# Full-size humanoid robot for labs and factories

## Who needs it and why
- Research groups and plants want a two-legged robot that works where people work, without rebuilding the site.
- They run the machines themselves and pay for every repair. A failed joint or worn part must be replaceable on site with hand tools, from a small stock of spares.
- Premium product: performance and uptime come before purchase price, but cost still counts.

## Volume
- 100 robots a year

## Size and mass
- 1.5 to 1.9 m tall
- Passes a doorway 800 mm wide, facing forward
- 60 kg with batteries

## Work
- Lifts 20 kg in each hand, for seconds at full stretch
- Holds 5 kg in each hand at full stretch without a time limit
- Lifts a crate by handles 0.4 m above the floor
- At least 550 mm from shoulder to fingertip
- Carries 50 kg (500 N) on its back, on a bolted-on carrier
- Uses handles and tools made for people
- Walks at 1.5 m/s
- Senses its surroundings in 3D and carries its own computers

## Power
- 72 V batteries with XT60 plugs, charged outside the robot
- Two hours at a mean load of 650 W
- One person changes the batteries within five minutes

## Safety and handling
- A stop button within reach from behind, also with a back load. It cuts drive power even if one of its contacts fails.
- Hangs from a spreader with two upright falls 160 mm apart. Allow for the back load, doubled for a caught fall.
- No bare circuit board within reach of a finger

## Environment
- Indoors, dry, on level floors with ordinary workshop dust

---

**1. What the loads ask of the joints**

Robot, back load and both hands add up to 60 + 50 + 40 = 150 kg. On one leg with the knee bent 110 degrees, the knee lies 0.30 m from the load line: 150 × 9.81 × 0.30 = 441 N m. This sets the largest drive.

The palm lies 550 mm from the shoulder. With 20 kg and an arm of about 5.6 kg, the level arm needs 108 + 14 = 122 N m.

**2. Proportions**

Thigh 345, shank 388 and ankle height 50 mm put the hip's pitch axis at 783 mm and the crown at 1,715 mm. The shoulder joints sit 244 mm from the middle and their covers reach 58 mm further, so the robot is 604 mm wide. Each leg has six axes, each arm seven, waist and neck three each: 32 in all.

**3. One drive design in four sizes**

- Without a gear, the knee would need 530 / 29.7 = 18 motor stacks of 26 mm, or 468 mm of motor.
- A single planetary stage of 21 to 1 on a 70 mm ring has a sun of 70 / 20 = 3.5 mm. The 12 mm cable tube can't pass it.
- A two-disc cycloidal gear gives 21 or 39 to 1 in one stage, inside the stator, round a hollow shaft.

| Size | Count | Diameter, mm | Rated / peak, N m | Place |
|---|---|---|---|---|
| Large | 4 | 125 | 170 / 530 | hip pitch, knee |
| Hip | 5 | 105 | 90 / 220 | hip yaw and roll, waist yaw |
| Medium | 6 | 98 | 55 / 165 | shoulder, waist tilt |
| Small | 8 | 77 | 24 / 74 | elbow, arm yaw, ankle |

Where a drive turns its joint directly, its crossed roller bearing carries the link without a second support. Wrists and neck take nine bought 25 N m servo actuators; the five-fingered hands are bought too.

**4. Knee: motor high, rod down**

A 3.1 kg drive on the knee axis adds 3.1 × 0.345² = 0.37 kg m² to the swinging thigh. At 143 mm below the hip it adds 0.06. So the drive sits high and turns the knee through a 50 mm crank and a parallel steel rod.

The price is a changing lever arm. The drivers limit the rod to 18 kN, which gives 530 N m from 12 to 119 degrees, 380 with the leg straight and 310 at 135. The rod's load overhangs the drive, so a needle bearing round the crank's hub helps the main bearing.

**5. Ankle and waist: two rods each**

A Medium drive on the ankle axis has a radius of 49 mm, and the axis is 50 mm above the floor, so foot plate and sole have no room. Two Small drives in the calf share the work instead: 148 N m in pitch or 104 in roll.

At the waist, two level arms with 20 kg each need 2 × 122 = 244 N m. One Hip drive gives 220, so direct drive would take a Large one for pitch and a Hip one for roll, 3.1 + 1.7 = 4.8 kg. Two Medium drives weigh about 2.4 kg before their rods and give 330 N m in pitch or 305 in roll.

**6. Need against supply, axis by axis**

- Knee, all load on one leg: 441 N m; 530 peak.
- Ankle, all load on one foot: 148 N m in pitch holds the weight up to 148 / (150 × 9.81) = 0.10 m ahead of the axis, not at the toes; the controller must keep it within that. Roll needs 150 × 9.81 × 0.048 = 71 N m at the sole's edge; 104 peak.
- Hip pitch, lifting 40 kg from a crouch with the arms reaching past the knees: (40 × 0.57 + 37 × 0.26) × 9.81 / 2 = 159 N m a side; 170 rated.
- Hip roll, all load on one upright leg, which stands 107 mm outside the roll axis: 150 × 9.81 × 0.107 = 157 N m; 220 peak, 90 rated. It serves a step, not long standing on one leg.
- Hip and waist yaw: 220 N m peak; turning loads are to be measured.
- Waist pitch: 244 N m from two level arms, and about 70 more with the trunk 25 degrees forward; 330 peak. The 5% left rests on an estimate, so this pose is to be measured.
- Waist roll, 20 kg out to one side: 183 N m; 305 peak.
- Shoulder pitch and roll: 122 N m; 165 peak.
- Elbow and arm yaw: 60 + 4 = 64 N m; 74 peak.
- Wrist pitch: 20 × 9.81 × 0.114 = 22 N m, 23 with the hand; 25 peak. Roll has the shorter lever, and twist carries little with a straight wrist.
- Neck: a head of about 1.4 kg needs under 2 N m; 8 rated.
- Fingers: 3 N m peak a joint; the 20 kg grip is to be tested.

**7. A trunk that opens**

A trunk frame milled in one piece starts from at least a 292 × 124 × 312 mm block, 32 kg of aluminium. Two 6 mm plates, 112 mm apart, with milled cross pieces between them need far less, and the front plate comes off for repairs. Dowels carry shear. Their holes are reamed through both pieces together, so each frame stays a numbered set.

Four posts on the rear plate carry the back load. Two M8 lifting eyes stand 160 mm apart behind the neck.

**8. Power, stop and cables**

Two 72 V, 9 Ah packs store 1,296 Wh. An ideal diode for each pack keeps current from flowing into it, so braking energy goes to a 100 W resistor on the front plate. The stop button's two contacts open a contactor and a transistor switch separately.

Supply and CAN run from drive to drive through the hollow joints. A slip ring passes the leg supply across the waist's 322 degrees of yaw. At hip and knee the cables run outside in loops: easy to replace, but exposed.

**9. Making 100 a year**

- Link frames: 7075-T6, milled, with inner corners rounded for the cutter. No casting tools are needed.
- Torso plates: 7075-T6, laser-cut and drilled, then reamed together with the cross pieces.
- Gear rings and discs: 42CrMo4. The rings hold bought needle rollers in broached grooves and stay unquenched, so the grooves keep their shape. The discs get a thin induction skin.
- Eccentric shafts: 16MnCr5, case-hardened and ground.
- Cranks, crosses and knee rod: 42CrMo4, milled.
- Four trunk shells: PC-ABS V0, moulded in plain two-plate tools, so the walls and vents lean to the pull.
- Other covers: PA12, laser-sintered. The long thigh front is bonded from two pieces.
- Visor: formed acrylic. Soles: cut rubber sheet.
- Bought: bearings, motors, seals, rod ends, computers, camera, lidar, batteries.

**10. Assembly and service**

1. Build and calibrate each drive as a unit.
2. Screw up the bare torso frame, ream it and number it.
3. Build the pelvis with slip ring and yaw drives, then the waist.
4. Fill the torso, close its front plate and pin it to the waist.
5. Add legs, head and arms; plug in the harnesses and fit the limb covers.
6. Test on the hoist, then take the lifting eyes out. Fit the batteries and the back shell, put the eyes back, and fit the other covers.

A limb drive comes out once its covers, the link that it turns, its plugs and its mounting screws are off. Shoulder pitch and waist tilt drives need the front plate off. The knee's pin sleeve and bushes are separate wear parts.

**11. Check against the brief**

- Height: met, 1,715 mm within 1,500 to 1,900. Doorway: met, 604 mm of 800.
- Mass: **missed**. Head 1.4, torso 18, pelvis 6.2, arms 11.2 and legs 32 make about 69 kg. The knee then needs 468 N m, still under 530. Thinner link frames must save what the loads allow, still to be worked out; would the buyer accept the rest?
- 20 kg a hand: to be tested. The joints' peaks cover it at the palm's middle, but 9 mm further out the wrist's 25 N m are used up, and the grip is unproven. Wrist pitch needs a stronger servo, whose weight the elbow must bear too. Two level arms also put the common centre (40 × 0.55 + 11.2 × 0.255) / 109 = 0.23 m ahead of the ankles, past the toes at 0.16 m. The body must shift back; that pose is to be worked out.
- 5 kg held level: not shown yet. The rated torques cover it, with shoulder 41 of 55, elbow 19 of 24, wrist 6.5 of 8 and waist 82 of 110 N m. But at standstill one motor phase can heat at twice its mean share, so the lasting torque under closed covers is to be worked out and proved in a heat run; the fingers' grip is to be tested.
- Crate at 0.4 m: to be tested. Ankle 30, knee 110, hip 105 and waist 20 degrees bring the hanging palms to 0.33 m, but there they meet the knees. The arms must reach forward past them, and a heavy crate can then tip the robot over its toes. The arms must weigh each crate first and leave one that would; the limit is to be worked out.
- Reach: met, 645 mm against at least 550.
- 50 kg on the back: to be tested. With its centre 0.25 m behind the waist it asks 125 N m against 110 rated, so the trunk must lean forward.
- 1.5 m/s: to be tested. The stance leg turns at about 110 degrees a second; hip and knee reach 600.
- Two hours: just missed, 1,296 / 650 = 1.99 h with new packs and no reserve. With 5 Ah cells, two side by side, new packs give 2 × 72 × 10 / 650 = 2.2 h; their peak current is to be checked, and how soon ageing uses up the tenth to spare.
- Packs: met, 72 V with XT60 plugs, taken out for charging.
- Battery change: to be tested; four screws hold the door.
- Hoist: to be tested. With the load centred, each eye takes (69 + 50) × 9.81 × 2 / 2 = 1,170 N against 1,370 allowed. With the centre of mass more than 14 mm to one side, a caught fall takes one eye past that. M12 eyes on wider posts must replace them: each may take 3,340 N, more than the whole 2,335. Posts and rear plate are to be proof-loaded.
- Stop: two separate channels, button 1.37 m up; to be tested. There are no brakes, so a stopped robot sinks, may drop its load and should be tethered. Legs, waist and arms need spring-applied brakes, the hands need fingers that hold without power, and a timer in each channel must let the robot come to a stand on both feet before the cut. The brakes add to the 69 kg and need room in the drives; how much is to be worked out.
- Boards covered: to be tried with a test finger, above all from below, where the trunk is open. A floor under the waist drives must close it, clear of the tilting waist. Dust: to be tested, as the trunk is vented.
- Sensing and computing: met, with a stereo camera, a lidar and two computers. Both sensors look forward, so neck and waist must turn them to see the rest. Handles and tools: to be tested.
- Repair on site: to be tested. Four drive sizes keep the stock small, but the knee's drive has its own housing and the waist yaw's a longer tube. The bearings of knee, ankle and waist and the pins of the crosses are pressed in: hand tools that pull them out and press new ones in are still to be worked out, since a spare spine would not fit a frame reamed as a set.
- Cost: not costed, nor is the share of the four moulds.

Other weak spots: gear play of up to 16 arc minutes moves the palm 2.6 mm from the shoulder alone. The hip drives can meet when the toes turn out, and the trunk covers can meet the pelvis with waist pitch and roll both at their ends. The controller must keep them apart.

**12. Still able to fall, tip or drop its load**

None of section 11's changes is in the model that follows. Brakes, stop timers, fingers, eyes, wrist servo, crate limit, level-arm pose, repair tools, trunk floor, frames and packs all hold up its release, and so does the buyer's answer on the mass.

design.py (build123d, millimetres) builds the pieces and their assembly, and ends with product, the parts list, where each made piece names the folder of its shop programs. Part 1 of 5:

FILE: design.py
"""Full-size humanoid: 32 axes, cycloidal joint modules in four sizes, milled frames, printed covers.

X is the robot's left, Y its back, Z up. Each link is drawn for the left side, hanging straight, about its upper joint.
"""
import math
from bisect import bisect
from functools import cache
from itertools import accumulate
from typing import NamedTuple

from build123d import *


# ---------------------------------------------------------------- skeleton
HIP_X = 78  # hip yaw and roll axes, from the middle
LEG_X, HIP_DROP = 107, 12  # the leg's plane and the pitch axis, outside and under the roll axis
THIGH, SHANK, ANKLE_Z = 345, 388, 50
SOLE = (-159, 75)  # toe and heel
WAIST_Z = 262  # heights in the trunk count from the hip roll axis
SHOULDER_X, SHOULDER_Z = 244, 524
UPPER_ARM = 246
ELBOW_Y = -10  # the elbow lies ahead of both arm axes, so that it folds further
WRIST, NECK_Z = 190, 712  # elbow to wrist pitch; height of neck pitch
SERVO_STEP = 48  # from pitch to roll in wrists and neck
SIDES = {"left": 1, "right": -1}

STANCE = {
    "left": {"hip yaw": 7, "hip roll": 4, "hip pitch": -2, "knee": 20, "ankle pitch": -16, "ankle roll": -4,
             "shoulder pitch": 2, "shoulder roll": -4, "elbow": -38},
    "right": {"hip yaw": 0, "hip roll": 1, "hip pitch": -16, "knee": 13, "ankle pitch": -3, "ankle roll": -1,
              "shoulder pitch": 5, "shoulder roll": -3, "elbow": -9},
}

# ---------------------------------------------------------------- skin
# Rows: z, x from, x to, y from (front), y to (back), fullness (2 an ellipse, 6 nearly square)
TRUNK_ROWS = [(176, -135, 135, -116, 130, 4), (218, -141, 141, -117, 147, 4), (284, -149, 149, -118, 157, 4),
              (344, -162, 162, -121, 157, 3.8), (405, -172, 172, -126, 157, 3.7), (469, -174, 174, -130, 154, 3.7),
              (517, -171, 171, -122, 144, 3.5), (562, -164, 164, -100, 118, 3.1), (597, -144, 144, -76, 91, 2.6),
              (622, -102, 102, -50, 68, 2.3), (637, -62, 62, -32, 56, 2.2)]
NECK_ROWS = [(586, -72, 72, -80, 56, 2.2), (610, -60, 60, -65, 53, 2.1), (638, -49, 49, -51, 48, 2),
             (668, -45, 45, -47, 45, 2), (698, -42, 42, -47, 46, 2), (717, -38, 38, -43, 46, 2)]
HEAD_ROWS = [(672, -42, 42, -122, 34, 2.2), (714, -63, 63, -127, 56, 2.3), (760, -76, 76, -130, 78, 2.4),
             (810, -83, 83, -131, 96, 2.4), (850, -79, 79, -119, 94, 2.3), (884, -63, 63, -95, 76, 2.2),
             (907, -41, 41, -63, 49, 2.1), (917, -22, 22, -36, 24, 2), (920, -8, 8, -17, 5, 2)]
THIGH_ROWS = [(-402, -53, 48, -58, 48, 6), (-345, -53, 49, -62, 53, 6), (-285, -53, 51, -67, 59, 6),
              (-215, -53, 58, -76, 70, 6), (-140, -53, 62, -80, 77, 6), (-70, -53, 58, -79, 78, 6), (0, -53, 49, -75, 75, 6),
              (30, -53, 46, -69, 69, 6), (52, -53, 41, -55, 55, 6), (66, -52, 35, -33, 33, 6), (71, -48, 28, -12, 12, 5)]
SHANK_ROWS = [(-356, -33, 33, -24, 50, 5, 2.4), (-325, -37, 37, -30, 49, 5, 2.4), (-262, -41, 41, -42, 47, 5, 2.8),
              (-200, -46, 46, -54, 51, 5, 3.3), (-156, -44, 44, -57, 48, 5, 3.3), (-112, -46, 46, -58, 52, 5, 3.3),
              (-75, -44, 44, -59, 39, 4.5, 3.3), (-44, -38, 38, -60, 20, 3.5, 3.2)]
KNEE_ROWS = [(-399, -20, 20, -47, -8, 2.3), (-393, -31, 31, -54, 2, 2.4), (-378, -41, 41, -62, 12, 2.6), (-350, -46, 46, -70, 18, 2.8),
             (-314, -42, 42, -72, 14, 2.9), (-289, -36, 36, -69, 4, 3.2)]
SHOE_ROWS = [(-46, -49, 49, -160, 76, 3.3), (-30, -48, 48, -155, 75, 3.3), (-11, -45, 45, -108, 72, 3.3), (8, -42, 42, -57, 66, 3.6)]
ARM_ROWS = [(-186, -47, 47, -44, 44, 2.5), (-150, -47, 47, -45, 45, 2.5), (-100, -47, 47, -45, 46, 2.5),
            (-62, -48, 50, -46, 49, 2.8), (-32, -54, 56, -47, 53, 3.6), (0, -58, 58, -47, 54, 4),
            (30, -52, 52, -46, 53, 4.5), (48, -36, 36, -43, 50, 4.5), (57, -14, 14, -34, 42, 4)]
FOREARM_ROWS = [(-199, -39, 39, -29, 49, 2.1), (-176, -39, 39, -30, 49, 2.1), (-130, -43, 43, -36, 54, 2.4),
                (-85, -45, 45, -39, 56, 2.7), (-40, -44, 44, -43, 52, 4), (0, -43, 43, -46, 46, 6),
                (24, -43, 43, -40, 40, 6), (40, -43, 43, -25, 25, 6), (46, -41, 41, -9, 9, 5)]


def eased(rows, count):
    """So many rows at even steps along the outline."""
    steps = [math.hypot(b[0] - a[0], max(abs(v - u) for u, v in zip(a[1:5], b[1:5]))) for a, b in zip(rows, rows[1:])]
    rates = [[(v - u) / h for u, v in zip(a, b)] for a, b, h in zip(rows, rows[1:], steps)]
    inner = ([2 * p * q / (p + q) if p * q > 0 else 0 for p, q in zip(a, b)] for a, b in zip(rates, rates[1:]))
    slopes, out = [rates[0], *inner, rates[-1]], []
    for i in range(count):
        s, k = i * sum(steps) / (count - 1), 0
        while k < len(steps) - 1 and s > steps[k]:
            s, k = s - steps[k], k + 1
        t, h = s / steps[k], steps[k]
        out.append([(1 + 2 * t) * (1 - t) ** 2 * a + t * (1 - t) ** 2 * h * p + t * t * (3 - 2 * t) * b + t * t * (t - 1) * h * q
                    for a, b, p, q in zip(rows[k], rows[k + 1], slopes[k], slopes[k + 1])])
    return out


def section(z, x0, x1, y0, y1, *fullness, count=28):
    """Points at even steps round one row, from the middle of the back."""
    bulge = lambda v, t: math.copysign(abs(round(v, 9)) ** (2 / fullness[-(math.cos(t) < 0)]), v)
    turns = [k * math.pi / 200 for k in range(401)]
    fine = [((x0 + x1 + (x1 - x0) * bulge(math.sin(t), t)) / 2, (y0 + y1 + (y1 - y0) * bulge(math.cos(t), t)) / 2) for t in turns]
    run = [0, *accumulate(map(math.dist, fine, fine[1:]))]
    spots = [(bisect(run, s := run[-1] * k / count) - 1, s) for k in range(count)]
    return [Vector(*(a + (b - a) * (s - run[i]) / (run[i + 1] - run[i]) for a, b in zip(fine[i], fine[i + 1])), z) for i, s in spots]


def inset(rows, depth, closed):
    """The rows of a surface that lies so deep under this one (above it, if negative)."""
    out = []
    for k, row in enumerate(rows):
        a, b = rows[max(k - 1, 0)], rows[min(k + 1, len(rows) - 1)]
        flare = [(b[i] - a[i]) / (b[0] - a[0]) * (-1) ** i for i in range(1, 5)]
        lift = closed * depth * math.sin(math.atan(max(flare, key=abs))) * min(1, max(map(abs, flare)) ** 2)
        out.append([row[0] + lift, *(row[i] + (lift * f - depth * math.hypot(1, f)) * (-1) ** i for i, f in zip(range(1, 5), flare)), *row[5:]])
    return out


@cache
def lofted(rows, depth, closed):
    ends, rows = (rows[0][0], rows[-1][0]), inset(eased(rows, 2 * len(rows) + 2), depth, closed)
    if depth > 0:  # a room runs out past the open ends
        rows[0][0] = min(rows[0][0], ends[0] - 0.3)
        rows[-1][0] = rows[-1][0] if closed else max(rows[-1][0], ends[1] + 0.3)
    return Solid.make_loft([Wire([Edge.make_spline(section(*row), periodic=True, parameters=list(range(29)))]) for row in rows])


def skin(rows, depth=0, closed=True):
    """The smooth solid through the rows, or the one that lies so deep inside it."""
    return lofted(tuple(rows), depth, closed)


# ---------------------------------------------------------------- axes
X, Y, Z = Vector(1, 0, 0), Vector(0, 1, 0), Vector(0, 0, 1)
# Joint: the link that it stands on, the link that it moves, its place on the first, its axis, its range from the straight stance.
TRUNK_AXES = {
    "waist yaw": ("pelvis", "waist", (0, 0, WAIST_Z), Z, (-161, 161)),
    "waist roll": ("waist", "waist cross", (0, 0, 0), Y, (-25, 25)),
    "waist pitch": ("waist cross", "torso", (0, 0, 0), X, (-25, 25)),
    "neck yaw": ("torso", "neck", (0, 0, NECK_Z - WAIST_Z), Z, (-70, 70)),
    "neck pitch": ("neck", "nape", (0, 0, 0), X, (-30, 30)),
    "neck roll": ("nape", "head", (0, 0, SERVO_STEP), Y, (-20, 20)),
}
LIMB_AXES = {
    "hip yaw": ("pelvis", "hip bracket", (HIP_X, 0, 0), Z, (-81, 81)),
    "hip roll": ("hip bracket", "hip", (0, 0, 0), Y, (-30, 62)),
    "hip pitch": ("hip", "thigh", (LEG_X, 0, -HIP_DROP), X, (-130, 110)),
    "knee": ("thigh", "shank", (0, 0, -THIGH), X, (-15, 135)),
    "ankle pitch": ("shank", "ankle cross", (0, 0, -SHANK), X, (-39, 39)),
    "ankle roll": ("ankle cross", "foot", (0, 0, 0), Y, (-15, 15)),
    "shoulder pitch": ("torso", "shoulder", (SHOULDER_X, 0, SHOULDER_Z - WAIST_Z), X, (-170, 160)),
    "shoulder roll": ("shoulder", "upper arm", (0, 0, 0), Y, (-140, 22)),
    "arm yaw": ("upper arm", "elbow bracket", (0, 0, -UPPER_ARM), Z, (-150, 150)),
    "elbow": ("elbow bracket", "forearm", (0, ELBOW_Y, 0), X, (-131, 15)),
    "forearm twist": ("forearm", "wrist", (0, -ELBOW_Y, -WRIST), Z, (-150, 150)),
    "wrist pitch": ("wrist", "wrist link", (0, 0, 0), X, (-25, 25)),
    "wrist roll": ("wrist link", "hand", (0, 0, -SERVO_STEP), Y, (-35, 65)),
}


def sided(vector, side):
    """A point or direction of the left side, on this side."""
    x, y, z = Vector(vector)
    return Vector(x * SIDES.get(side, 1), y, z)


def named(side, name):
    return name if not side or name in ("pelvis", "waist", "torso") else f"{side} {name}"


def stand():
    frames = {"pelvis": Rot(0, 0, -90)}
    for side, axes in (("", TRUNK_AXES), ("left", LIMB_AXES), ("right", LIMB_AXES)):
        for joint, (parent, link, at, axis, _) in axes.items():
            turn = sided(axis, side) * SIDES.get(side, 1) * STANCE.get(side, {}).get(joint, 0)
            frames[named(side, link)] = frames[named(side, parent)] * Pos(sided(at, side)) * Rot(*turn)
    lift = Pos(0, 0, -min((frames[f"{side} foot"] * Pos(0, y, -ANKLE_Z)).position.Z for side in SIDES for y in SOLE))
    return {link: lift * frame for link, frame in frames.items()}


FRAMES = stand()

# ---------------------------------------------------------------- features that many pieces share
LEAD = 0.4  # lead-in chamfer of seats and spigots
PRESS, SLIP = 0.04, 0.04  # added to a shaft that is pressed in, taken off one that slides in or is bonded
TIGHT = 0.025  # taken off the reamed seat of a dowel; a drawn cup is so much oversize
PUSH = 0.02  # added to the reamed hole that a dowel is pushed into
SNUG, EASY = 0.025, 0.01  # a shaft bearing's load turns with the shaft: its outer ring is so tight (P6, for warm aluminium), and its inner ring slides with so much play (g5)
PITCH = {2.5: 0.45, 3: 0.5, 4: 0.7, 5: 0.8, 6: 1, 8: 1.25}
CLEAR = {2.5: 2.9, 3: 3.4, 4: 4.5, 5: 5.5, 6: 6.6, 8: 9}
HEAD = {2.5: 4.5, 3: 5.5, 4: 7, 5: 8.5, 6: 10, 8: 13}  # ISO 4762
BUTTON = {2.5: (4.7, 1.4), 3: (5.7, 1.65), 4: (7.6, 2.2), 5: (9.5, 2.75), 6: (10.5, 3.3)}  # ISO 7380
CENTRE = [(0, 0)]


def facing(origin, normal, across=None):
    """A plane at a point of a link, looking along normal."""
    return Plane(origin, x_dir=across or (Y if abs(Vector(normal).X) > 0.9 else X), z_dir=normal)


def polar(radius, angle):
    return radius * math.cos(math.radians(angle)), radius * math.sin(math.radians(angle))


def circle_of(count, radius, start=0.0):
    return [polar(radius, start + 360 * k / count) for k in range(count)]


def both(*spots):
    """The spots and their mirror images, as one way round."""
    return [*spots, *((-s[0], *s[1:]) for s in reversed(spots) if s[0])]


def rounded(corners):
    """A face within corners (u, v) or (u, v, radius)."""
    points, arcs = [Vector(c[0], c[1]) for c in corners], []
    for k, (p, corner) in enumerate(zip(points, corners)):
        a, b = (points[k - 1] - p).normalized(), (points[(k + 1) % len(points)] - p).normalized()
        r, half = (*corner, 0)[2], math.acos(max(-1, a.dot(b))) / 2
        arcs.append((p + a * (r / math.tan(half)), p + (a + b).normalized() * (r / math.sin(half) - r), p + b * (r / math.tan(half))) if r else (p, p, p))
    return linked(arcs)


def belt(circles):
    """A face within a belt that runs anticlockwise round circles (u, v, radius); a negative radius is a hollow."""
    normals = []
    for (u0, v0, r0), (u1, v1, r1) in zip(circles, [*circles[1:], circles[0]]):
        normals.append(math.degrees(math.atan2(v1 - v0, u1 - u0) - math.acos(round((r0 - r1) / math.hypot(u1 - u0, v1 - v0), 12))))
    arcs = []
    for k, (u, v, r) in enumerate(circles):
        wrap = (normals[k] - normals[k - 1]) % math.copysign(360, r)
        arcs.append([Vector(u, v) + Vector(*polar(r, normals[k - 1] + wrap * f)) for f in (0, 0.5, 1)])
    return linked(arcs)


def blend(a, b, radius):
    """For a belt: the hollow of that radius that touches circle a and the next one, b."""
    span, ra, rb = math.dist(a[:2], b[:2]), a[2] + radius, b[2] + radius
    angle = math.atan2(b[1] - a[1], b[0] - a[0]) - math.acos((ra ** 2 + span ** 2 - rb ** 2) / (2 * ra * span))
    return a[0] + ra * math.cos(angle), a[1] + ra * math.sin(angle), -radius


def lugged(centre, lugs, radius):
    """A circle with lugs blended into it; each lug is a list of circles."""
    return belt([c for lug in lugs for c in (centre, blend(centre, lug[0], radius), *lug, blend(lug[-1], centre, radius))])


def linked(arcs):
    """A face within three-point arcs, with straights where they don't meet."""
    edges = []
    for k, (start, middle, end) in enumerate(arcs):
        if (start - arcs[k - 1][2]).length > 1e-5:
            edges.append(Edge.make_line(arcs[k - 1][2], start))
        if (end - start).length > 1e-5:
            edges.append(Edge.make_three_point_arc(start, middle, end))
    return Face(Wire(edges))


def grown(face, by):
    return Face(face.outer_wire().offset_2d(by, kind=Kind.INTERSECTION))


def oblong(u0, u1, v0, v1, r=0):
    return rounded([(u0, v0, r), (u1, v0, r), (u1, v1, r), (u0, v1, r)])


def disc(d, u=0, v=0):
    return Face(Wire.make_circle(d / 2, Plane((u, v, 0))))


def oval(*row):
    """A face within one row of a skin, given without its z."""
    return Face(Wire([Edge.make_spline(section(0, *row), periodic=True, parameters=list(range(29)))]))


def prism(face, axis, start, end):
    """The face drawn out from start to end along "x" (it lies in y, z), "y" (in x, z) or "z" (in x, y)."""
    plane, way = {"x": (Plane.YZ, X), "y": (Plane.XZ, Y), "z": (Plane.XY, Z)}[axis]
    return Solid.extrude(Pos(way * start) * plane.location * face, way * (end - start))


def pad(face, axis, start, end):
    """Extrudes a sketch onto the piece that is being built."""
    add(prism(face, axis, start, end))


def pocket(face, axis, start, end):
    add(prism(face, axis, start, end), mode=Mode.SUBTRACT)


def rods(plane, spots, d, top, bottom):
    return [Solid.make_cylinder(d / 2, top - bottom, Plane(plane.from_local_coords((u, v, bottom)), plane.x_dir, plane.z_dir)) for u, v in spots]


def drill(plane, spots, d, depth, above=0):
    """Holes that go in against the plane's normal."""
    add(rods(plane, spots, d, above, -depth), mode=Mode.SUBTRACT)


def tap(plane, spots, size, depth):
    """Blind threads; the core hole goes three pitches further."""
    add(rods(plane, spots, size, 0, -depth) + rods(plane, spots, size - PITCH[size], 0, -depth - 3 * PITCH[size]), mode=Mode.SUBTRACT)


def counterbore(plane, spots, size, depth, sunk):
    add(rods(plane, spots, CLEAR[size], 0, -depth) + rods(plane, spots, HEAD[size] + 1, 0, -sunk), mode=Mode.SUBTRACT)


def spun(profile, plane=Plane.XY):
    """The solid of a profile (diameter, z), or (diameter, z, chamfer), turned about the plane's normal."""
    corners, points = [Vector(p[0] / 2, 0, p[1]) for p in profile], []
    for k, (p, step) in enumerate(zip(corners, profile)):
        points += [p + (q - p).normalized() * step[2] for q in (corners[k - 1], corners[(k + 1) % len(corners)])] if step[2:] else [p]
    return Solid.revolve(Face(Wire.make_polygon([plane.from_local_coords(p) for p in points])), 360, Axis(plane.origin, plane.z_dir))


def turn(profile, plane=Plane.XY, mode=Mode.ADD):
    add(spun(profile, plane), mode=mode)


def seat(plane, d, depth, spots=CENTRE):
    """Bores with a lead-in."""
    bore = [(0, 0), (d + 2 * LEAD, 0), (d, -LEAD), (d, -depth), (0, -depth)]
    add([spun(bore, Plane(plane.location * Pos(u, v))) for u, v in spots], mode=Mode.SUBTRACT)


def mirrored(maker, *sizes):
    """The right-hand piece to a left-hand one."""
    left = maker(*sizes)
    return mirror(left, Plane.YZ)


# ---------------------------------------------------------------- standard parts
def make_screw(size, length, button=False):
    head, high = BUTTON[size] if button else (HEAD[size], size)
    crown = [(head, 0.15 * high), (0.9 * head, 0.4 * high), (0.72 * size, high)] if button else [(head, high)]
    with BuildPart() as screw:
        turn([(0, -length), (size, -length), (size, 0), (head, 0), *crown, (0, high)])
        pocket(rounded(circle_of(6, size * (0.34 if button else 0.46))), "z", 0.45 * high, high)
    return screw.part


def make_countersunk_screw(size, length):
    with BuildPart() as screw:
        turn([(0, -length), (size, -length), (size, -0.62 * size), (2.24 * size, 0), (0, 0)])
        pocket(rounded(circle_of(6, 0.38 * size)), "z", -0.4 * size, 0)
    return screw.part


def make_eye_bolt():
    """DIN 580 M8."""
    with BuildPart() as bolt:
        turn([(0, -13), (8, -13), (8, 0), (20, 0), (20, 3), (12, 6), (0, 6)])
        turn([(20, -4, 2.5), (35, -4, 2.5), (35, 4, 2.5), (20, 4, 2.5)], facing((0, 0, 18), X))
    return bolt.part


def make_ring(bore, outside, width):
    """A bearing ring, needle cup, bush or ring magnet."""
    with BuildPart() as ring:
        with BuildSketch():
            Circle(outside / 2)
            Circle(bore / 2, mode=Mode.SUBTRACT)
        extrude(amount=width)
    return ring.part


def make_inner_ring(bore, outside, width, edge):
    """Its chamfers make room for the blend at its shoulder."""
    with BuildPart() as ring:
        turn([(bore, 0, edge), (outside, 0), (outside, width), (bore, width, edge)])
    return ring.part


def make_wave_washer(bore, outside, thick, high):
    wave = lambda d: Edge.make_spline([(*polar(d / 2, a), (high - thick) * math.cos(math.radians(1.5 * a)) ** 2) for a in range(0, 360, 10)], periodic=True)
    with BuildPart() as washer:
        extrude(Face.make_surface_from_curves(wave(bore), wave(outside)), amount=thick, dir=Z)
    return washer.part


def make_cable_clip(bore):
    eye = (bore / 2 + 5, bore / 2 + 1)
    with BuildPart() as clip:
        pad(oblong(-4, eye[0], 0, 2), "y", -4, 4)
        pad(disc(bore + 2, *eye), "y", -4, 4)
        pocket(disc(bore, *eye), "y", -4, 4)
        drill(Plane.XY.offset(2), CENTRE, CLEAR[3], 2)
    return clip.part


def make_dowel(d, length):
    with BuildPart() as dowel:
        turn([(0, 0), (d, 0, LEAD), (d, length, LEAD), (0, length)])
    return dowel.part


# ---------------------------------------------------------------- joint modules
# A two-disc cycloidal reducer lies inside the stator of an outer-rotor motor. z = 0 is the mounting face, the output looks along +z.
# The gear room is a third full of NLGI 00 reducer grease with MoS2; three sealed bearings and a lip seal on the carrier shut it.
FLOAT = 0.2  # end play beside each disc
# The discs roll on bought needle rollers, which lie in grooves of the ring. The ring is not quenched, so its broached grooves stay true.
# The shop grinds no profiles: the discs get only a thin induction skin, under which the tempered core keeps its size within 0.005
MESH_PLAY, PIN_PLAY = 0.03, 0.02  # between disc and rollers, and round the pins: 12 to 16 minutes of backlash
GROOVE_PLAY = 0.01  # round a roller
# The next link bottoms on the flange, whose face takes the screws' preload; the main bearing's inner ring is squeezed by this much only.
CLAMP = 0.02  # the face is turned to suit that ring's width; the screws are tightened to 3, 7 and 13 N m (M4, M5, M6)
# A cupped punch, which lands on the flange, presses the pins in: they stand out alike behind, and their length's scatter goes into the link's holes.
PIN_SEAT, PIN_SPARE = 4.4, 1  # the carrier is pressed on until the pins meet the floors of these holes; the link's holes are so much deeper
# The rear bearing locates the shaft. The front one floats on it, against a wave washer that gives 0.6 either way.
WAVE_ROOM, WAVE_SQUEEZE, WAVE_T = 1.5, 0.1, 0.3
DISC_WINDOW = 8  # lightening holes, where the pins leave room
TUBE_BUSH = 3  # long; it centres the cable tube and its magnet in the driver board
BOARD_T, BOARD_LIFT, MAGNET_T = 1.6, 2.5, 2.5
HUB_BOSS = 3  # the rotor hub's boss, which carries its encoder magnet, is so much wider than the shaft
# The rotor's encoder magnet has the motor's poles on its face, so its field ends at the board; the output's has two. The driver's table takes out what the one chip feels of the other's.
ROTOR_TRACK, ROTOR_GAP = 4, 1.5  # the width of the rotor's, whose rim runs over its chip; from its face to the board
SLOTS, POLES, SLOT_LINER = 24, 28, 0.25  # the liner is insulating paper, between the windings and the stack


class Module(NamedTuple):
    name: str
    gears: str  # the size whose discs and carrier it has
    outside: float  # of the drum
    wall: float  # front wall, with the ring's flange behind it
    web: float  # rotor web and end cap
    nose: float  # spigot round the main bearing
    lip: float  # of the nose, over the main bearing
    main: tuple  # crossed roller bearing: bore, outside, width
    collar: float  # of the flange, behind that bearing
    face: float  # z of the flange's face
    plate: float  # thickness of the link's plate round the nose
    journal: tuple  # shaft bearings: bore, outside, width, name
    front: float  # z of the front one
    seal: tuple  # bore, which is the carrier's outside; outside, which is the ring's bore; width
    needle: tuple  # disc bearings: bore, outside, width, which is the disc's too
    lobes: int  # of a disc, and so the ratio; the ring has one roller more
    ring: tuple  # the rollers' pitch radius, diameter and length
    throw: float
    pins: tuple  # count, diameter, circle, length
    mount: tuple  # count, thread, circle, length of the screws
    thread: float  # in the output flange, between the pins
    cap_thread: float
    stator: tuple  # outside, stack, height of the end turns, lead
    sleeve: float  # the stator's bore
    rotor: float  # outside
    tube: float  # outside of the cable tube
    board: float  # diameter of the driver board
    plug: str  # of each of its two bus sockets
    torque: tuple  # rated and peak at the output, N m, at 85 % efficiency
    grams: tuple  # stack, windings, rotor, main bearing
    outrigger: tuple = ()  # a needle bearing in the nose, round a crank's hub: bore, outside, width

    @property
    def flat(self):
        """From the shaft's axis to the flat that the rotor drives."""
        return 0.45 * self.journal[0]

    @property
    def grip(self):
        """So much of that plate lies under the screws' heads."""
        return self.mount[3] - self.wall

    @property
    def floor(self):
        """Of the drum; the ring's flange lies on it."""
        return self.mount[1] - self.wall

    @property
    def land(self):
        """Lip and ring bear on the main bearing's outer ring from this diameter out."""
        return self.main[1] - 4 * math.ceil((self.main[1] - self.main[0]) / 16)

    @property
    def tip(self):
        """z of the nose's end."""
        return self.main[2] + (0.5 + self.outrigger[2] if self.outrigger else self.lip)

    @property
    def root(self):
        """The blend between the flange and its collar."""
        return 0.5 if self.collar > 2 else 0.2

    @property
    def ring_bore(self):
        """Between the grooves; the discs' teeth clear it."""
        return 2 * max(self.ring[0], self.ring[0] - self.ring[1] / 2 + 2 * self.throw + 0.1)

    @property
    def seal_seat(self):
        """z of the shoulder behind the rollers, which lie between the seal's case and the main bearing."""
        return -self.ring[2] - FLOAT

    @property
    def pilot(self):
        """The next link's bore round the flange."""
        return self.main[0] + SLIP

    @property
    def discs(self):
        """The rear faces of both discs."""
        return [-self.collar - k * (self.needle[2] + FLOAT) for k in (1, 2)]

    @property
    def carrier(self):
        return self.discs[1] - FLOAT

    @property
    def pin_hole(self):
        """In the discs."""
        return self.pins[1] + 2 * self.throw + PIN_PLAY

    @property
    def pin_ends(self):
        return self.carrier - PIN_SEAT, self.carrier - PIN_SEAT + self.pins[3]

    @property
    def tail(self):
        """The cable tube's rear end, with the output encoder's magnet."""
        return self.board_seat - BOARD_T - 0.5 - MAGNET_T

    @property
    def hub(self):
        return self.carrier - self.journal[2]

    @property
    def stack(self):
        return -self.wall - 1 - self.stator[2]

    @property
    def rotor_web(self):
        return self.stack - self.stator[1] - self.stator[2] - 1

    @property
    def rim(self):
        return self.rotor_web - self.web - 1

    @property
    def board_seat(self):
        return self.rim - self.web - BOARD_LIFT

    @property
    def rotor_magnet(self):
        """Bore and outside."""
        return self.journal[0] + HUB_BOSS, self.journal[0] + HUB_BOSS + 2 * ROTOR_TRACK

    @property
    def output_magnet(self):
        return self.tube, round(1.5 * self.tube)

    @property
    def room(self):
        return self.rotor + 1.4

    @property
    def lugs(self):
        return circle_of(4, self.room / 2 + self.cap_thread, 45)

    @property
    def leads(self):
        """Where the three phase leads rise, in a duct outside the rotor, to the board."""
        return [(-self.room / 2 - self.stator[3] / 2 - 0.5, k * (self.stator[3] + 2.2)) for k in (-1, 0, 1)]

    @property
    def board_screws(self):
        return circle_of(3, self.board / 2 - 4)

    @property
    def ways(self):
        return 2 * int(self.plug[-1])

    @property
    def socket(self):
        """x of both sockets' mouths, and their distance from the middle."""
        return {"Micro-Fit 2x3": (4, 19), "Mini-Fit 2x3": (8, 22), "Mini-Fit 2x4": (8, 23)}[self.plug]

    @property
    def pegs(self):
        """The sockets' locating pegs."""
        (x, y), (back, across) = self.socket, (4.6, [0]) if "Micro" in self.plug else (6.6, [way * 2.1 * (self.ways / 2 - 1) for way in (-1, 1)])
        return [(x - back, way * y + step) for way in (1, -1) for step in across]

    @property
    def pin_spots(self):
        return circle_of(self.pins[0], self.pins[2] / 2, 180 / self.pins[0])

    @property
    def output_spots(self):
        return circle_of(self.pins[0], self.pins[2] / 2)

    @property
    def mount_spots(self):
        return circle_of(self.mount[0], self.mount[2] / 2, 180 / self.mount[0])


# At rated torque the windings run at 11 to 14 A/mm2, and lose 20, 30, 45 and 100 W through ring and flange into the links.
# The rollers press on the discs with 1000 to 1200 MPa at rated torque, and 1600 to 2100 at peak.
# At peak torque the cams, with the pins' reaction, load each shaft bearing with 0.9, 1.8, 1.9 and 4.5 kN; the static ratings are 1.9, 2.55, 2.55 and 6.7.
# The Small main bearing bears 8 kN at rest; the ankle's rod at its peak, or 20 kg on a level arm, is worth 3.6.
SMALL = Module("Small", "Small", outside=77, wall=5, web=1.5, nose=60, lip=1.6, main=(40, 56, 8), collar=2, face=10, plate=6, journal=(12, 21, 7, "3801"), front=-0.5,
               seal=(40, 47, 4), needle=(16, 20, 6), lobes=39, ring=(22.5, 2, 15.8), throw=0.45, pins=(6, 5, 30, 32), mount=(6, 3, 68, 8), thread=4, cap_thread=2.5,
               stator=(67, 12, 2.5, 1.2), sleeve=50, rotor=72.6, tube=8, board=68, plug="Micro-Fit 2x3", torque=(24, 74), grams=(75, 50, 62, 66))
MEDIUM = Module("Medium", "Medium", outside=98, wall=6, web=2, nose=72, lip=1.6, main=(50, 66, 8), collar=2, face=10, plate=9, journal=(17, 30, 7, "6903"), front=-0.5,
                seal=(50, 62, 5), needle=(22, 28, 8), lobes=39, ring=(29.5, 2.5, 19.8), throw=0.55, pins=(6, 6, 40, 36), mount=(6, 4, 84, 10), thread=5, cap_thread=3,
                stator=(86, 16, 3, 1.6), sleeve=65, rotor=92.6, tube=12, board=87, plug="Mini-Fit 2x3", torque=(55, 165), grams=(175, 110, 125, 80))
# Hip yaw, hip roll and waist yaw: the pitch torques, up to 530 N m, tilt this main bearing, which bears 780.
HIP = MEDIUM._replace(name="Hip", outside=105, nose=84, lip=2.6, main=(50, 80, 13), collar=3, face=16, plate=15, front=5, pins=(*MEDIUM.pins[:3], 45), mount=(8, 4, 94, 16),
                      cap_thread=2.5, stator=(93, 16, 3, 1.6), rotor=99.6, plug="Mini-Fit 2x4", torque=(90, 220), grams=(265, 175, 135, 280))
LARGE = Module("Large", "Large", outside=125, wall=8, web=2.5, nose=94, lip=2.6, main=(60, 90, 13), collar=3, face=15, plate=14, journal=(20, 37, 13, "3904"), front=-1.5,
               seal=(62, 74, 5), needle=(25, 32, 12), lobes=21, ring=(35, 4, 29.8), throw=1.25, pins=(8, 8, 48.5, 50), mount=(8, 5, 106, 16), thread=6, cap_thread=3,
               stator=(110, 26, 4, 2.4), sleeve=77, rotor=118.6, tube=12, board=96, plug="Mini-Fit 2x4", torque=(170, 530), grams=(475, 310, 310, 320))
# The knee rod's 18 kN act 28 outside the main bearing. The outrigger, which bears 45 kN at rest, takes about 13; that leaves the main bearing 15 of its 27.
KNEE = LARGE._replace(outrigger=(66, 74, 8))


def drum_outline(m):
    """The drum with its four screw lugs and the duct of the phase leads."""
    lugs, (x, y) = [[(u, v, m.cap_thread + 0.2)] for u, v in m.lugs], m.leads[2]
    duct = [(x - m.stator[3] / 2 + 2.4, way * (y + m.stator[3] / 2 - 0.5), 4.6) for way in (1, -1)]
    return lugged((0, 0, m.outside / 2), [*lugs[:2], duct, *lugs[2:]], 5.5)


def lead_duct(m):
    (x, y), d = m.leads[2], m.stator[3]
    return oblong(x - d / 2 - 0.8, x + d / 2 + 8, -y - d / 2 - 2, y + d / 2 + 2, 4.1)


def make_housing(m):
    with BuildPart() as housing:
        pad(drum_outline(m), "z", m.rim, 0)
        turn([(0, 0), (m.nose - SLIP, 0), (m.nose - SLIP, m.main[2] + m.lip, LEAD), (0, m.main[2] + m.lip)])
        if m.outrigger:
            turn([(0, 0), (m.nose - 8, 0), (m.nose - 8, m.tip, LEAD), (0, m.tip)])
        back = facing((0, 0, m.rim), -Z)
        seat(back, m.room, m.floor - m.rim)
        pocket(lead_duct(m), "z", m.rim, -m.wall)
        seat(facing((0, 0, m.floor), -Z), m.main[1], m.main[2] - m.floor)  # main bearing and lobed ring
        drill(Plane.XY.offset(m.main[2]), CENTRE, m.land, 0, above=0.5 if m.outrigger else m.lip)
        if m.outrigger:
            seat(Plane.XY.offset(m.tip), m.outrigger[1] - 0.06, m.outrigger[2])  # R6, for a drawn cup in aluminium
        drill(Plane.XY, m.mount_spots, CLEAR[m.mount[1]], -m.floor)
        tap(back, m.lugs, m.cap_thread, 8)
    return housing.part


def ring_lobes(m):
    """The ring's inner outline: its bore, with a groove for each roller."""
    pitch, groove, bore, step = m.ring[0], (m.ring[1] + GROOVE_PLAY) / 2, m.ring_bore / 2, 360 / (m.lobes + 1)
    edge = math.degrees(math.acos((pitch ** 2 + bore ** 2 - groove ** 2) / (2 * pitch * bore)))
    arcs = [[(bore, -edge), (pitch + groove, 0), (bore, edge)], [(bore, edge), (bore, step / 2), (bore, step - edge)]]
    return linked([[Vector(*polar(r, a + step * k)) for r, a in arc] for k in range(m.lobes + 1) for arc in arcs])


def make_rollers(m):
    pitch, d, long = m.ring
    with BuildPart() as rollers:
        add(rods(Plane.XY, circle_of(m.lobes + 1, pitch), d, long, 0))
    return rollers.part


def make_lobed_ring(m, lobed=True):
    """It carries the stator. The link's screws go through the housing into its flange, and draw it against the main bearing's outer ring."""
    # Its face is ground to suit that ring's width, with 0.02 of squeeze
    spigot, rear, bore, end = m.main[1] - 0.02, m.sleeve - SLIP, m.seal[1], m.stack - m.stator[1]
    ear = min(m.mount[1], (m.room - m.mount[2]) / 2 - 0.2)
    with BuildPart() as ring:
        pad(lugged((0, 0, m.main[1] / 2 + 1), [[(u, v, ear)] for u, v in m.mount_spots], 8.5), "z", -m.wall, m.floor)
        turn([(0, 0), (spigot, 0, LEAD), (spigot, m.floor), (m.sleeve + 1, m.floor), (m.sleeve + 1, m.stack), (rear, m.stack), (rear, end, LEAD), (0, end)])
        drill(Plane.XY, CENTRE, m.land, m.collar + FLOAT)
        drill(Plane.XY, CENTRE, m.ring_bore - 0.4, -end)  # the broach sizes it, with the grooves
        seat(facing((0, 0, end), -Z), bore, m.seal_seat - end)
        drill(Plane.XY.offset(m.floor), m.mount_spots, m.mount[1], m.mount[1])
        if lobed:
            pocket(ring_lobes(m), "z", end, 0)
    return ring.part


def cycloid(m, angle):
    """A point of the disc's outline: the path of a roller's centre, less the roller."""
    pitch, roller = m.ring[:2]
    centre = Vector(*polar(pitch, angle)) - Vector(*polar(m.throw, (m.lobes + 1) * angle))
    normal = Vector(*polar(pitch, angle)) - Vector(*polar(m.throw * (m.lobes + 1), (m.lobes + 1) * angle))
    return centre - normal.normalized() * (roller / 2 + MESH_PLAY)


def make_cycloid_disc(m):
    count = 12 * m.lobes
    turns = [2 * math.pi * k / 12 for k in range(count + 1)]
    points = [cycloid(m, math.degrees(t - 0.6 * math.sin(t)) / m.lobes) for t in turns]  # closer together in the roots
    with BuildPart() as wheel:
        pad(linked([points[k:k + 3] for k in range(0, count, 2)]), "z", 0, m.needle[2])
        top = Plane.XY.offset(m.needle[2])
        seat(top, m.needle[1], m.needle[2])
        drill(top, m.pin_spots, m.pin_hole, m.needle[2])
        if m.gears == "Medium":
            drill(top, m.output_spots, DISC_WINDOW, m.needle[2])
    return wheel.part


def make_eccentric_shaft(m, stock=0):
    """With stock a side, as it goes to be hardened and ground."""
    d, bore, end = m.journal[0] - EASY + 2 * stock, m.tube + 1, m.rim - MAGNET_T + 1
    tip, shoulder = m.front + m.journal[2] - 0.5, m.front - WAVE_ROOM
    with BuildPart() as shaft:
        turn([(bore, tip), (d, tip, LEAD), (d, shoulder), (m.journal[0] + 2, shoulder), (m.journal[0] + 2, m.carrier),
              (d, m.carrier), (d, end, LEAD), (bore, end)])
        for way, z in zip((1, -1), m.discs):
            pad(disc(m.needle[0] - 0.02 + 2 * stock, way * m.throw), "z", z - FLOAT / 2, z + m.needle[2] + FLOAT / 2)
        drill(Plane.XY, CENTRE, bore, -end)
        pocket(oblong(m.flat, d, -d, d), "z", end, m.hub - 1)
    return shaft.part


BLIND_THREAD = 8  # in the Small flange, where the elbow bracket leaves a thread without its screw


def make_output_flange(m):
    d, outside, shoulder, face = m.main[0], m.journal[1] - SNUG, m.front + m.journal[2], m.face - CLAMP
    collar = min(d + 4, 2 * m.ring[0] - m.ring[1] - 2 * FLOAT)
    with BuildPart() as flange:
        turn([(m.tube + SLIP, face, LEAD), (d, face, LEAD), (d, 0, m.root), (collar, 0), (collar, -m.collar), (outside, -m.collar, LEAD),
              (outside, shoulder), (outside - 2, shoulder), (outside - 2, shoulder + 0.5), (m.tube + SLIP, shoulder + 0.5)])
        back = facing((0, 0, -m.collar), -Z)
        seat(back, m.pins[1] - TIGHT, face + m.collar, m.pin_spots)
        if m is SMALL:
            tap(Plane.XY.offset(face), m.output_spots, m.thread, BLIND_THREAD)
        else:
            drill(back, m.output_spots, m.thread, face + m.collar)
    return flange.part


def make_pin_carrier(m):
    d, outside, width = m.seal[0], m.journal[1] - SNUG, m.journal[2]
    rim = [(d, -width - 1, 1)] if width < 10 else [(d, -9, 1), (outside + 7, -9), (outside + 7, -width - 1, 1)]
    with BuildPart() as carrier:
        turn([(outside, 0, LEAD), (d, 0, LEAD), *rim, (outside - 2, -width - 1), (outside - 2, -width), (outside, -width)])
        seat(Plane.XY, m.pins[1] - TIGHT, PIN_SEAT, m.pin_spots)
    return carrier.part


def make_lip_seal(bore, outside, width):
    """Its lip looks along +z, toward the grease."""
    with BuildPart() as seal:
        turn([(bore + 1, 0), (outside + PRESS, 0), (outside + PRESS, width), (bore + 1, width), (bore - PRESS, width - 1)])
    return seal.part


def make_rotor_hub(m):
    """Keyed on the shaft's flat and bonded like the magnet ring: pressed aluminium would lose its grip as the motor warms."""
    d, back, end, boss = m.journal[0], m.rotor_web - m.web, m.board_seat + ROTOR_GAP, m.rotor_magnet[0]
    with BuildPart() as hub:
        turn([(0, m.hub), (d + 2, m.hub), (d + 2, m.hub - 1.5), (d + 9, m.hub - 1.5), (d + 9, m.rotor_web), (m.rotor - 2 - SLIP, m.rotor_web, LEAD),
              (m.rotor - 2 - SLIP, back), (boss + 2, back), (boss + 2, end + MAGNET_T), (boss, end + MAGNET_T), (boss, end, LEAD), (0, end)])
        with BuildSketch(Plane.XY.offset(end)):
            Circle((d - EASY + SLIP) / 2)
            with Locations((m.flat + (SLIP + d) / 2, 0)):
                Rectangle(d, d, mode=Mode.SUBTRACT)
        extrude(amount=m.hub - end, mode=Mode.SUBTRACT)
        drill(Plane.XY.offset(m.hub), CENTRE, d + 0.2, 1.5)
        drill(Plane.XY.offset(m.rotor_web), circle_of(int(m.rotor / 10), round(0.32 * m.rotor)), 15, m.web)
    return hub.part


def make_cable_tube(m, beyond=0):
    """Turns with the output: it guards the harness from the shaft and carries the output encoder's magnet. The waist's goes on to the slip ring."""
    return make_ring(m.tube - 1, m.tube, m.face - 0.5 - m.tail + beyond)


def make_tube_guard(d):
    """A bell mouth for the cable tube's rear end, over which the harness bends; its spigot is bonded in the tube."""
    bore, high = d - 1.8, 2.4
    with BuildPart() as guard:
        with BuildSketch(Plane.XZ):
            add(rounded([(bore / 2, 1.5), (bore / 2, -high, 2.2), (d / 2 + 2, -high, 0.6), (d / 2 + 2, 0), ((d - 1 - SLIP) / 2, 0), ((d - 1 - SLIP) / 2, 1.5)]))
        revolve(axis=Axis.Z)
    return guard.part


def make_end_cap(m):
    outline, back, hole, circle = drum_outline(m), m.rim - m.web, m.rotor_magnet[1] + 1, round(0.3 * m.rotor)
    with BuildPart() as cap:
        pad(outline, "z", back, m.rim)
        turn([(m.room - 4, m.rim), (m.room - 0.1, m.rim), (m.room - 0.1, m.rim + 0.6), (m.room - 4, m.rim + 0.6)])  # spigot
        add(rods(Plane.XY, m.board_screws, 5.5, back, m.board_seat))
        inside = Plane.XY.offset(m.rim)
        drill(inside, CENTRE, hole, m.web)
        drill(inside, circle_of(6, circle, 30), min(2 * round(0.125 * m.rotor), 2 * circle - hole - 3), m.web)  # windows, which the board covers
        drill(inside, m.lugs, CLEAR[m.cap_thread], m.web)
        drill(inside, m.leads, m.stator[3] + 0.6, m.web)
        drill(inside, m.board_screws, 2.5, m.web + BOARD_LIFT)
    return cap.part


def driver_outline(m):
    """Round, with a tongue over the lead duct."""
    (x, y), r = m.leads[2], m.stator[3] / 2 + 3.5
    return belt([(0, 0, m.board / 2), (x + 1.6, y, r), (x + 1.6, -y, r)])


def make_driver_board(m):
    outline = driver_outline(m)
    with BuildPart() as board:
        pad(outline, "z", 0, BOARD_T)
        top = Plane.XY.offset(BOARD_T)
        drill(top, CENTRE, m.tube + 2, BOARD_T)
        drill(top, m.board_screws, 2.7, BOARD_T)
        drill(top, m.leads, m.stator[3] + 0.3, BOARD_T)
        drill(top, m.pegs, 3, BOARD_T)
    return board.part


def stator_slots(m, gap=0.0):
    """Sections of the winding slots."""
    root, tip, half = (m.sleeve + 1) / 2 + 0.03 * m.stator[0], m.stator[0] / 2 - 1, 0.031 * m.stator[0] - gap
    return [Rot(0, 0, 360 * k / SLOTS) * rounded([(root + gap, 0.7 * half), (root + gap, -0.7 * half), (tip, -half), (tip, half)]) for k in range(SLOTS)]


def make_stator_stack(m):
    with BuildPart() as stack:
        turn([(m.sleeve, m.stack), (m.stator[0], m.stack), (m.stator[0], m.stack - m.stator[1]), (m.sleeve, m.stack - m.stator[1])])
        add([prism(slot, "z", m.stack - m.stator[1], m.stack) for slot in stator_slots(m)], mode=Mode.SUBTRACT)
    return stack.part


def make_stator_windings(m):
    outside, stack, turns, lead = m.stator
    with BuildPart() as windings:
        for z in (m.stack, m.stack - stack - turns):
            turn([(m.sleeve + 4, z), (outside - 1.5, z), (outside - 1.5, z + turns), (m.sleeve + 4, z + turns)])
        add([prism(slot, "z", m.stack - stack, m.stack) for slot in stator_slots(m, SLOT_LINER)])
        level = m.stack + turns - lead / 2 - 0.3
        for x, y in m.leads:
            pad(oblong(x - lead / 2 - 0.1, 3 - outside / 2, y - lead / 2 - 0.1, y + lead / 2 + 0.1), "z", level - lead / 2, level + lead / 2)
        add(rods(Plane.XY, m.leads, lead, level, m.board_seat - BOARD_T - 1))
    return windings.part


def make_rotor_ring(m):
    gap, iron, end = m.stator[0] + 0.8, (m.stator[0] + m.rotor) / 2 + 0.4, m.rotor_web - m.web
    with BuildPart() as rotor:
        turn([(gap, m.stack), (m.rotor, m.stack), (m.rotor, end), (m.rotor - 2, end), (m.rotor - 2, m.rotor_web), (iron, m.rotor_web),
              (iron, m.stack - m.stator[1]), (gap, m.stack - m.stator[1])])
        add([prism(Rot(0, 0, 360 * (k + 0.5) / POLES) * oblong(gap / 2 - 1, iron / 2 - 0.1, -0.5, 0.5), "z", m.stack - m.stator[1], m.stack)
             for k in range(POLES)], mode=Mode.SUBTRACT)
    return rotor.part


def mount_seat(m, plane):
    """In a link: the bore for a module's nose and the holes for its screws. The plane is the module's own."""
    seat(facing(plane.origin, -plane.z_dir), m.nose, m.plate)
    counterbore(plane.offset(m.plate), m.mount_spots, m.mount[1], m.plate, m.plate - m.grip)


def output_seat(m, plane, thick, sunk, first=0):
    """On a link: the pilot ring that clamps the main bearing's inner ring, and holes for pins, harness and screws, from the first on."""
    d, top = m.pilot, plane.offset(m.face + thick)
    turn([(d, m.face), (d, m.main[2], LEAD), (m.main[0] + 5, m.main[2]), (m.main[0] + 5, m.face)], plane)
    drill(plane.offset(m.face), m.pin_spots, m.pins[1] + 0.1, 0, above=round(m.pin_ends[1] - m.face + PIN_SPARE, 1))
    drill(top, CENTRE, m.tube + 4, thick)
    counterbore(top, m.output_spots[first:], m.thread, thick, sunk)


LID_T, LID_NOTCH = 1.5, 11.8  # the notch is open to the rim, so that the lid goes on over the plugged harnesses; a finger doesn't enter


def lid_top(m):
    """z of a lid's ceiling."""
    return m.rim - m.web - m.tube / 2 - 16


def lid_body(m):
    back, d = m.rim - m.web, m.board + 5.6
    return [spun([(0, back), (d, back), (d, lid_top(m) - LID_T, 7), (0, lid_top(m) - LID_T)]), prism(grown(driver_outline(m), 2.2), "z", back - 8, back)]


def lid_room(m):
    back, d = m.rim - m.web, m.board + 1
    return [spun([(0, back), (d, back), (d, lid_top(m), 6), (0, lid_top(m))]), prism(grown(driver_outline(m), 0.6), "z", back - 6.5, back)]


def make_module_lid(m):
    """Shuts the driver board in where no cover does."""
    d, back, lugs = m.board + 1, m.rim - m.web, m.lugs[::2]
    with BuildPart() as lid:
        add(lid_body(m))
        notch = m.socket[1] + (2 if m is SMALL else 4)
        pocket(oblong(d / 4, d, -notch, notch), "z", back - LID_NOTCH, back)
        for u, v in lugs:
            pad(belt([(u, v, m.cap_thread + 0.2), (u / 2, v / 2, 6)]), "z", back - 2, back)
        add(lid_room(m), mode=Mode.SUBTRACT)
        drill(Plane.XY.offset(back), lugs, CLEAR[m.cap_thread], 2)
    return lid.part


# ---------------------------------------------------------------- where the drives sit
# Each plane is a module's mounting face on its link: it looks toward the output, and the plugs leave along its x.
HIP_YAW = facing((HIP_X, 0, 113), -Z, -X)
HIP_ROLL = facing((0, 61, 0), -Y, Z)
HIP_PITCH = facing((-35, 0, 0), -X, -Z)
KNEE_DRIVE = facing((-7, -8, -143), -X, Z)
ANKLE_DRIVES = {"upper": facing((11, -4, -112), X, -Y), "lower": facing((-11, -4, -200), -X, -Y)}
WAIST_YAW = facing((0, 0, 208), Z, X)
WAIST_DRIVE = facing((65, 0, 346), -X, -Y)
SHOULDER_PITCH = facing((136, 0, SHOULDER_Z), X, -Y)
SHOULDER_ROLL = facing((0, 22, 0), Y, -Z)
ARM_YAW = facing((0, 0, -168), -Z, -Y)
ELBOW = facing((12, ELBOW_Y, 0), X, Z)

# Wrists and neck: bought hollow servo actuators. Their plane lies in their middle.
SERVO_D, SERVO_HALF, SERVO_BOSS, SERVO_BORE, SERVO_PLATE = 46, 18, 28, 8, 5
SERVO_REAR, SERVO_OUTPUT, SERVO_SOCKETS = circle_of(4, 18, 45), circle_of(4, 10, 45), [(-14, 0), (14, 0)]
TWIST = facing((0, -ELBOW_Y, -WRIST + 57), -Z, Y)
NECK_YAW = facing((0, 0, 604), Z, X)
WRIST_PLATE = 7  # of the wrist bracket and the servo link
ARM_BACK, ARM_WEB, ARM_STAY = 39, 4, -72  # the upper arm's channel: y of its back, and that wall; z of the shelf that holds the harness on the yaw axis
FOREARM_X, FOREARM_STAY, ELBOW_ROOF = ELBOW.origin.X + SMALL.face + 10, -62, 10  # the forearm's outer face, and its shelf; the elbow bracket's top plate
ELBOW_TOP = Plane(ARM_YAW.origin + Z * UPPER_ARM, X, -Z)
SHOULDER_STAY, STAY_SCREWS = (54, 494), [(-7, 0), (7, 0)]  # x, z of its foot on the front plate

KNEE_CRANK, KNEE_LEVER, KNEE_PIN = 50, 27, 25  # crank radius; its angle behind the straight shank; pin
KNEE_STUB, KNEE_SLIDER, KNEE_GAP = 20, 30, 1  # under the shank's pin sleeve; the axle's sliding bush; the fork's room beside the bearings
KNEE_FORK, KNEE_CHEEK, KNEE_AXLE, KNEE_BEARING = (-28, 22), 9, 25, (25, 47, 15, 11.5)  # 32005: bore, outside, cone, cup
KNEE_ROD_X = (-46, -38)

KNEE_CROTCH = -52  # the floor of the shank's fork
KNEE_STOP, KNEE_STOP_X = LIMB_AXES["knee"][4][0] - 0.5, (-11, 5)  # that floor meets a nose on the thigh at this angle, short of the rod's dead centre
SPAR = 17  # half of the shank's width, and of the spine's
FOOT_Z = (-46, -37)
FRAME_Y, FRAME_T, FRAME_X = 56, 6, 146  # the torso's plates: inner faces, thickness, half width
DECK_Z = NECK_YAW.origin.Z - SERVO_HALF
SPINE_Z = (298, 318)
SADDLE_Y = (54, 64)  # its legs
SADDLE_SCREWS = [(x, way * sum(SADDLE_Y) / 2) for x in (-15, 0, 15) for way in (-1, 1)]
SLIP_RING, SLIP_RING_Z, SLIP_RING_SCREWS = (44, 48), HIP_YAW.origin.Z - 10, [(0, -29), (0, 29)]  # diameter and height; its seat
SLIP_RING_REACH = WAIST_YAW.origin.Z + HIP.tail - SLIP_RING_Z - SLIP_RING[1]
SLIP_RING_LEADS = (25, 34)  # y and height where the fixed leads leave, in front and behind
COMPUTER = (118, 150, 354, 466)  # x from, to; z from, to
BATTERY, BATTERY_X, BATTERY_Z = (114, 64, 236), 59, 266  # forty 21700 cells in three tiers, with the protection board above them
POWER_BOARD, POWER_Z, POWER_LIFT = (160, 150), 475, 6
BRAKE_WATTS, BRAKE_SEAT, BRAKE_SCREWS = 100, facing((0, -FRAME_Y, 390), Y, -X), [(-17.5, -18.5), (17.5, 18.5)]  # the resistor, which the front plate cools
BRAKE_BODY, BRAKE_FOOT = (66, 27, 24), (48, 3.5)  # length, width, height; width and thickness
POWER_SCREWS = [(x, z) for x in (-74, 0, 74) for z in (-69, 0, 69) if x or z]
TRAY_SCREWS = both((BATTERY_X + 35, 302), (BATTERY_X + 35, 404))
TRAY_T = 4  # its floor, in which those screws' heads are sunk
LOAD_POST, LOAD_POSTS = (16, 78), both((134, 384), (130, 524))  # diameter and length; x, z
EYE_X, EYE_REACH, EYE_Z = 80, 30, 588  # the lifting eyes stand upright: from the middle, behind the rear plate, and their seats
EYE_POST, EYE_LEDGE, EYE_FOOT = 24, 17, (20, -37, 13)  # width; thickness under the eye; the foot's thickness, and its ends from the seat
EYE_HOLES = range(-29, 5, 11)  # in the foot, from the seat: screws and dowels in turn
EYE_INSERT = (8, 9.6, 16)  # thread, outside, length
EYE_WINDOW = (EYE_POST + 5, -EYE_LEDGE - 1.5, 17, 3)  # in the back shell: width, ends from the seat, corner; the eye turns in it as it is screwed down
SHELF_Z = (772, 777)  # in the head
CAMERA_SCREWS, LIDAR_SCREWS, IMU_SCREWS = both((38, -96)), both((20, -70)), [(0, -18), (0, 18)]


class Cross(NamedTuple):
    """A cross on three pins in needle cups, with a thrust washer at each of its ends."""
    name: str
    cup: tuple  # bore, outside, width
    washer: tuple  # outside, thickness
    fork: float  # half of the fork's gap
    lug: float  # half of the gap between the lugs
    arm: float  # half thickness
    eye: float  # half width of a lug, and its height over the pin
    floor: float  # the roll pins stop on the floors of their holes, so far from the middle
    pin: float  # length of the pitch pin
    play: float  # at each washer; it takes up the scatter of their thickness

    @property
    def end(self):
        return self.lug + self.cup[2]

    @property
    def bore(self):
        """Of the cups' seats: R6, as drawn cups want in aluminium."""
        return self.cup[1] - 0.02


ANKLE_CROSS = Cross("Cross", (10, 14, 8), (18, 1), fork=8.5, lug=26, arm=8, eye=9.5, floor=10, pin=32, play=0.12)
# The yaw's 220 N m and the rods' 8 kN load each of the fork's cups, 50 apart, with 6 kN; they bear 13 at rest.
WAIST_CROSS = Cross("Waist cross", (12, 18, 12), (24, 1.5), fork=19, lug=24, arm=9, eye=12, floor=8, pin=60, play=0.15)


class Tilt(NamedTuple):
    """Crank, rod ends and anchor of a joint that two rods tilt."""
    name: str
    module: Module
    cross: Cross
    lever: float
    crank: float  # thickness
    thread: float
    ball: tuple  # diameter, width over its sleeves, their diameter
    eye: tuple  # diameter, width, length from its middle
    anchor: float  # half width
    spacer: float
    washer: float  # hardened, under the upper ball
    boss: float  # so much of the crank's thickness is only a boss under that ball, so that the leaning rod clears the arm


ROD_THREAD = 14
ANKLE_TILT = Tilt("Ankle", SMALL, ANKLE_CROSS, 35, 5.6, 6, (12.7, 11, 8.2), (18, 6, 32), 16, 3, 0, 0.8)
WAIST_TILT = Tilt("Waist", MEDIUM, WAIST_CROSS, 40, 8, 8, (18, 16, 10.5), (25, 8, 38), 24, 5, 1.6, 0)

CALF_SCREWS = [(-21, -71), (4, -256)]  # y, z
# Where the M3 screws of the covers go into the frames: the point, and the way out to the cover.
FIXINGS = {
    "pelvis cowl": [((x, SADDLE_Y[1], 142), Y) for x in (-16.5, 16.5)],
    "hub cap": [((0, 33.5, 40), Z), ((0, 37.5, -40), -Z)],
    "thigh front": [((-30, -68, -104), -Y), ((21, -26, -272), X), ((-27, -26, -272), -X)],
    "outer thigh": [((KNEE_DRIVE.origin.X, 54, -72), X), ((KNEE_DRIVE.origin.X, -36, -68), X), ((21, -34, -234), X), ((21, 22, -234), X)],
    "inner thigh": [((-27, -36, -221), -X), ((-35, -62, -176), -X)],
    "knee cap": [((21, -22, -306), X), ((-27, -22, -306), -X)],
    "shin": [((way * SPAR, y, z), X * way) for y, z in ((-43, -148), (-24, -256)) for way in (1, -1)],
    "outer calf": [((SPAR, y, z), X) for y, z in CALF_SCREWS],
    "inner calf": [((-SPAR, y, z), -X) for y, z in CALF_SCREWS],
    "toe cap": [((way * 40, y, -40.5), X * way) for y in (-90, -10) for way in (1, -1)],
    "heel cap": [((way * 40, y, -40.5), X * way) for y in (16, 29) for way in (1, -1)],
    "chest": [((x, -62, z), -Y) for x, z in both((90, 554), (40, 494))],
    "belly": [((x, -62, z), -Y) for x, z in both((56, 366), (40, 404))],
    "back": [((x, 62, z), Y) for x, z in both((132, 474), (110, 555), (134, 412))],
    "battery door": [((x, 62, z), Y) for x, z in both((127, 310), (36, 535))],
    "neck sleeve": [((x, 14, DECK_Z), Z) for x in (-54, 54)],
    "helmet": [((way * 45, -21, z), X * way) for z in (797, 821) for way in (1, -1)],
    "crown": [((x, -18, 830), Y) for x in (-30, 30)],
    "nape": [((x, -18, 786), Y) for x in (-34, 34)],
    "shoulder sleeve": [((-92, 0, 30), Z), ((-72, 42, 16), Y)],
    "other shoulder sleeve": [((-92, 0, -30), -Z), ((-72, 42, -16), Y)],
    "front arm shell": [((-43.5, -7, -108), -X), ((-43.5, -7, -171), -X), ((24, 26.5, -58), X)],
    "rear arm shell": [((-43.5, 7, -171), -X), ((0, ARM_BACK, ARM_STAY - 3), Y)],
    "arm panel": [((43.5, 0, -108), X), ((43.5, 7, -171), X)],
    "outer forearm": [((FOREARM_X, 7, z), X) for z in (FOREARM_STAY - 3, -102)],
    "inner forearm": [((-25, y, 79 - WRIST), -X) for y in (3, 17)],
}

# What holds the harness. Bushes: the mouth of their hole, the way out of it, their bore. Clips: the screw's plane, with x toward the bundle, and their bore.
BUSH, SERVO_PORT = (10, 6), 28
STOP_BUTTON, POWER_SWITCH = facing((0, 102, 570), Y), facing((-46, 102, 566), Y)  # under the nape, above any back load
HIP_PORT, KNEE_PORT, SHIN_PORT, SPAR_PORT = (-52, -76), (-14, -248), (-37.5, -74), (-26, -156)
BUSHES = {"hip bracket": ((0, HIP_ROLL.origin.Y, 72), Y, 6), "thigh": ((-27, *HIP_PORT), -X, 10), "knee": ((-27, *KNEE_PORT), -X, 4.5),
          "shank": ((-SPAR, *SHIN_PORT), -X, 4.5), "spar": ((SPAR, *SPAR_PORT), X, 4.5), "yoke": ((0, 0, WAIST_YAW.origin.Z + HIP.face + BUSH[1] - WAIST_Z), Z, 9),
          "shoulder stay": ((SHOULDER_STAY[0] - BUSH[1] / 2, 0, SHOULDER_Z), -X, 4.3), "shoulder": ((-76, 26, 0), -Y, 4.3),
          "upper arm": ((0, 0, ARM_STAY), Z, 3.8), "elbow bracket": ((0, 0, ELBOW_TOP.origin.Z - SMALL.face - ELBOW_ROOF), -Z, 3.8),
          "forearm": ((FOREARM_X, -2, -86), X, 3), "forearm stay": ((0, -ELBOW_Y, FOREARM_STAY), Z, 3), "wrist": ((-SERVO_HALF - WRIST_PLATE, 0, SERVO_PORT), -X, 3)}
BUSH_SEATS = {3: 8, 3.8: SMALL.tube + 4, 9: HIP.tube + 4, 10: 14}  # by bore, where they are not the usual size
CLIPS = {"hip": (facing((-53, 50.5, 4), -X, Y), 10), "spine": (facing((SPAR, -16.5, 308), X, -Y), 9)}
TERMINATORS = {"upper ankle crank": (facing((-SPAR, -46.5, -120), -X, Z), 120), "waist yaw": (facing((22, 59, 132), X, Z), 360),
               "waist crank": (facing((WAIST_DRIVE.origin.X, -52, 314), X, Z), 360)}  # seat and ohms; the waist's bus has three ends
FUSE_LINKS = {"knee": (facing((21, -17, -216), X, Y), 10), "upper arm": (facing((0, -32.5, -104), Z, -X), 5), "forearm": (facing((FOREARM_X, -3, -41), X, -Z), 2)}  # seat and amps


def bush_seat(bore):
    return BUSH_SEATS.get(bore, BUSH[0])


def harness_holes(*names, depth=2 * SPAR):
    for name in names:
        if name in CLIPS:
            tap(CLIPS[name][0], CENTRE, 3, 6)
        else:
            drill(facing(*BUSHES[name][:2]), CENTRE, bush_seat(BUSHES[name][2]), depth)


def fixing_holes(*covers):
    for at, way in (fixing for cover in covers for fixing in FIXINGS[cover]):
        tap(facing(at, way), CENTRE, 3, 7)


def lowered(plane, by):
    """The same plane, as the next link sees it."""
    return Plane(plane.origin - Vector(by), plane.x_dir, plane.z_dir)


def swung(plane, across):
    return Plane(plane.origin, across, plane.z_dir)


PLATE_PIN, SPINE_PIN = 4, 6  # dowels, pressed into the torso's plates; the spine's take the 8 kN of both waist rods
# Their holes are reamed through plate and cross piece together, with the bare frame screwed up, and the frame stays a numbered set.
# A piloted reamer then opens those in the cross pieces to a push fit. The eye posts are pinned in the same way.
REAMED_TOGETHER = [[plate, piece] for plate in ("Rear plate", "Front plate") for piece in ("Spine", "Waist bulkhead", "Shoulder bulkhead", "Neck deck")]
REAMED_TOGETHER += [["Rear plate", "Eye post"]]


def edge_holes(screws, pins, pin=PLATE_PIN, origin=(0, 0, 0)):
    """M4 threads and dowel holes in both edges of what stands between the torso's plates; spots are x, z."""
    for way in (1, -1):
        edge = lambda x, z: lowered(facing((x, way * FRAME_Y, z), Y * way), origin)
        for spot in screws:
            tap(edge(*spot), CENTRE, 4, 8)
        for spot in pins:
            seat(edge(*spot), pin + PUSH, FRAME_T + 1)


SPINE_SCREWS, SPINE_PINS = [(x, sum(SPINE_Z) / 2 + z) for x in (-4, 4) for z in (-5.5, 5.5)], both((11, sum(SPINE_Z) / 2))
WAIST_EDGE = [(WAIST_DRIVE.origin.X - MEDIUM.plate / 2, WAIST_DRIVE.origin.Z + z) for z in range(-44, 45, 22)]  # screws and dowels in turn
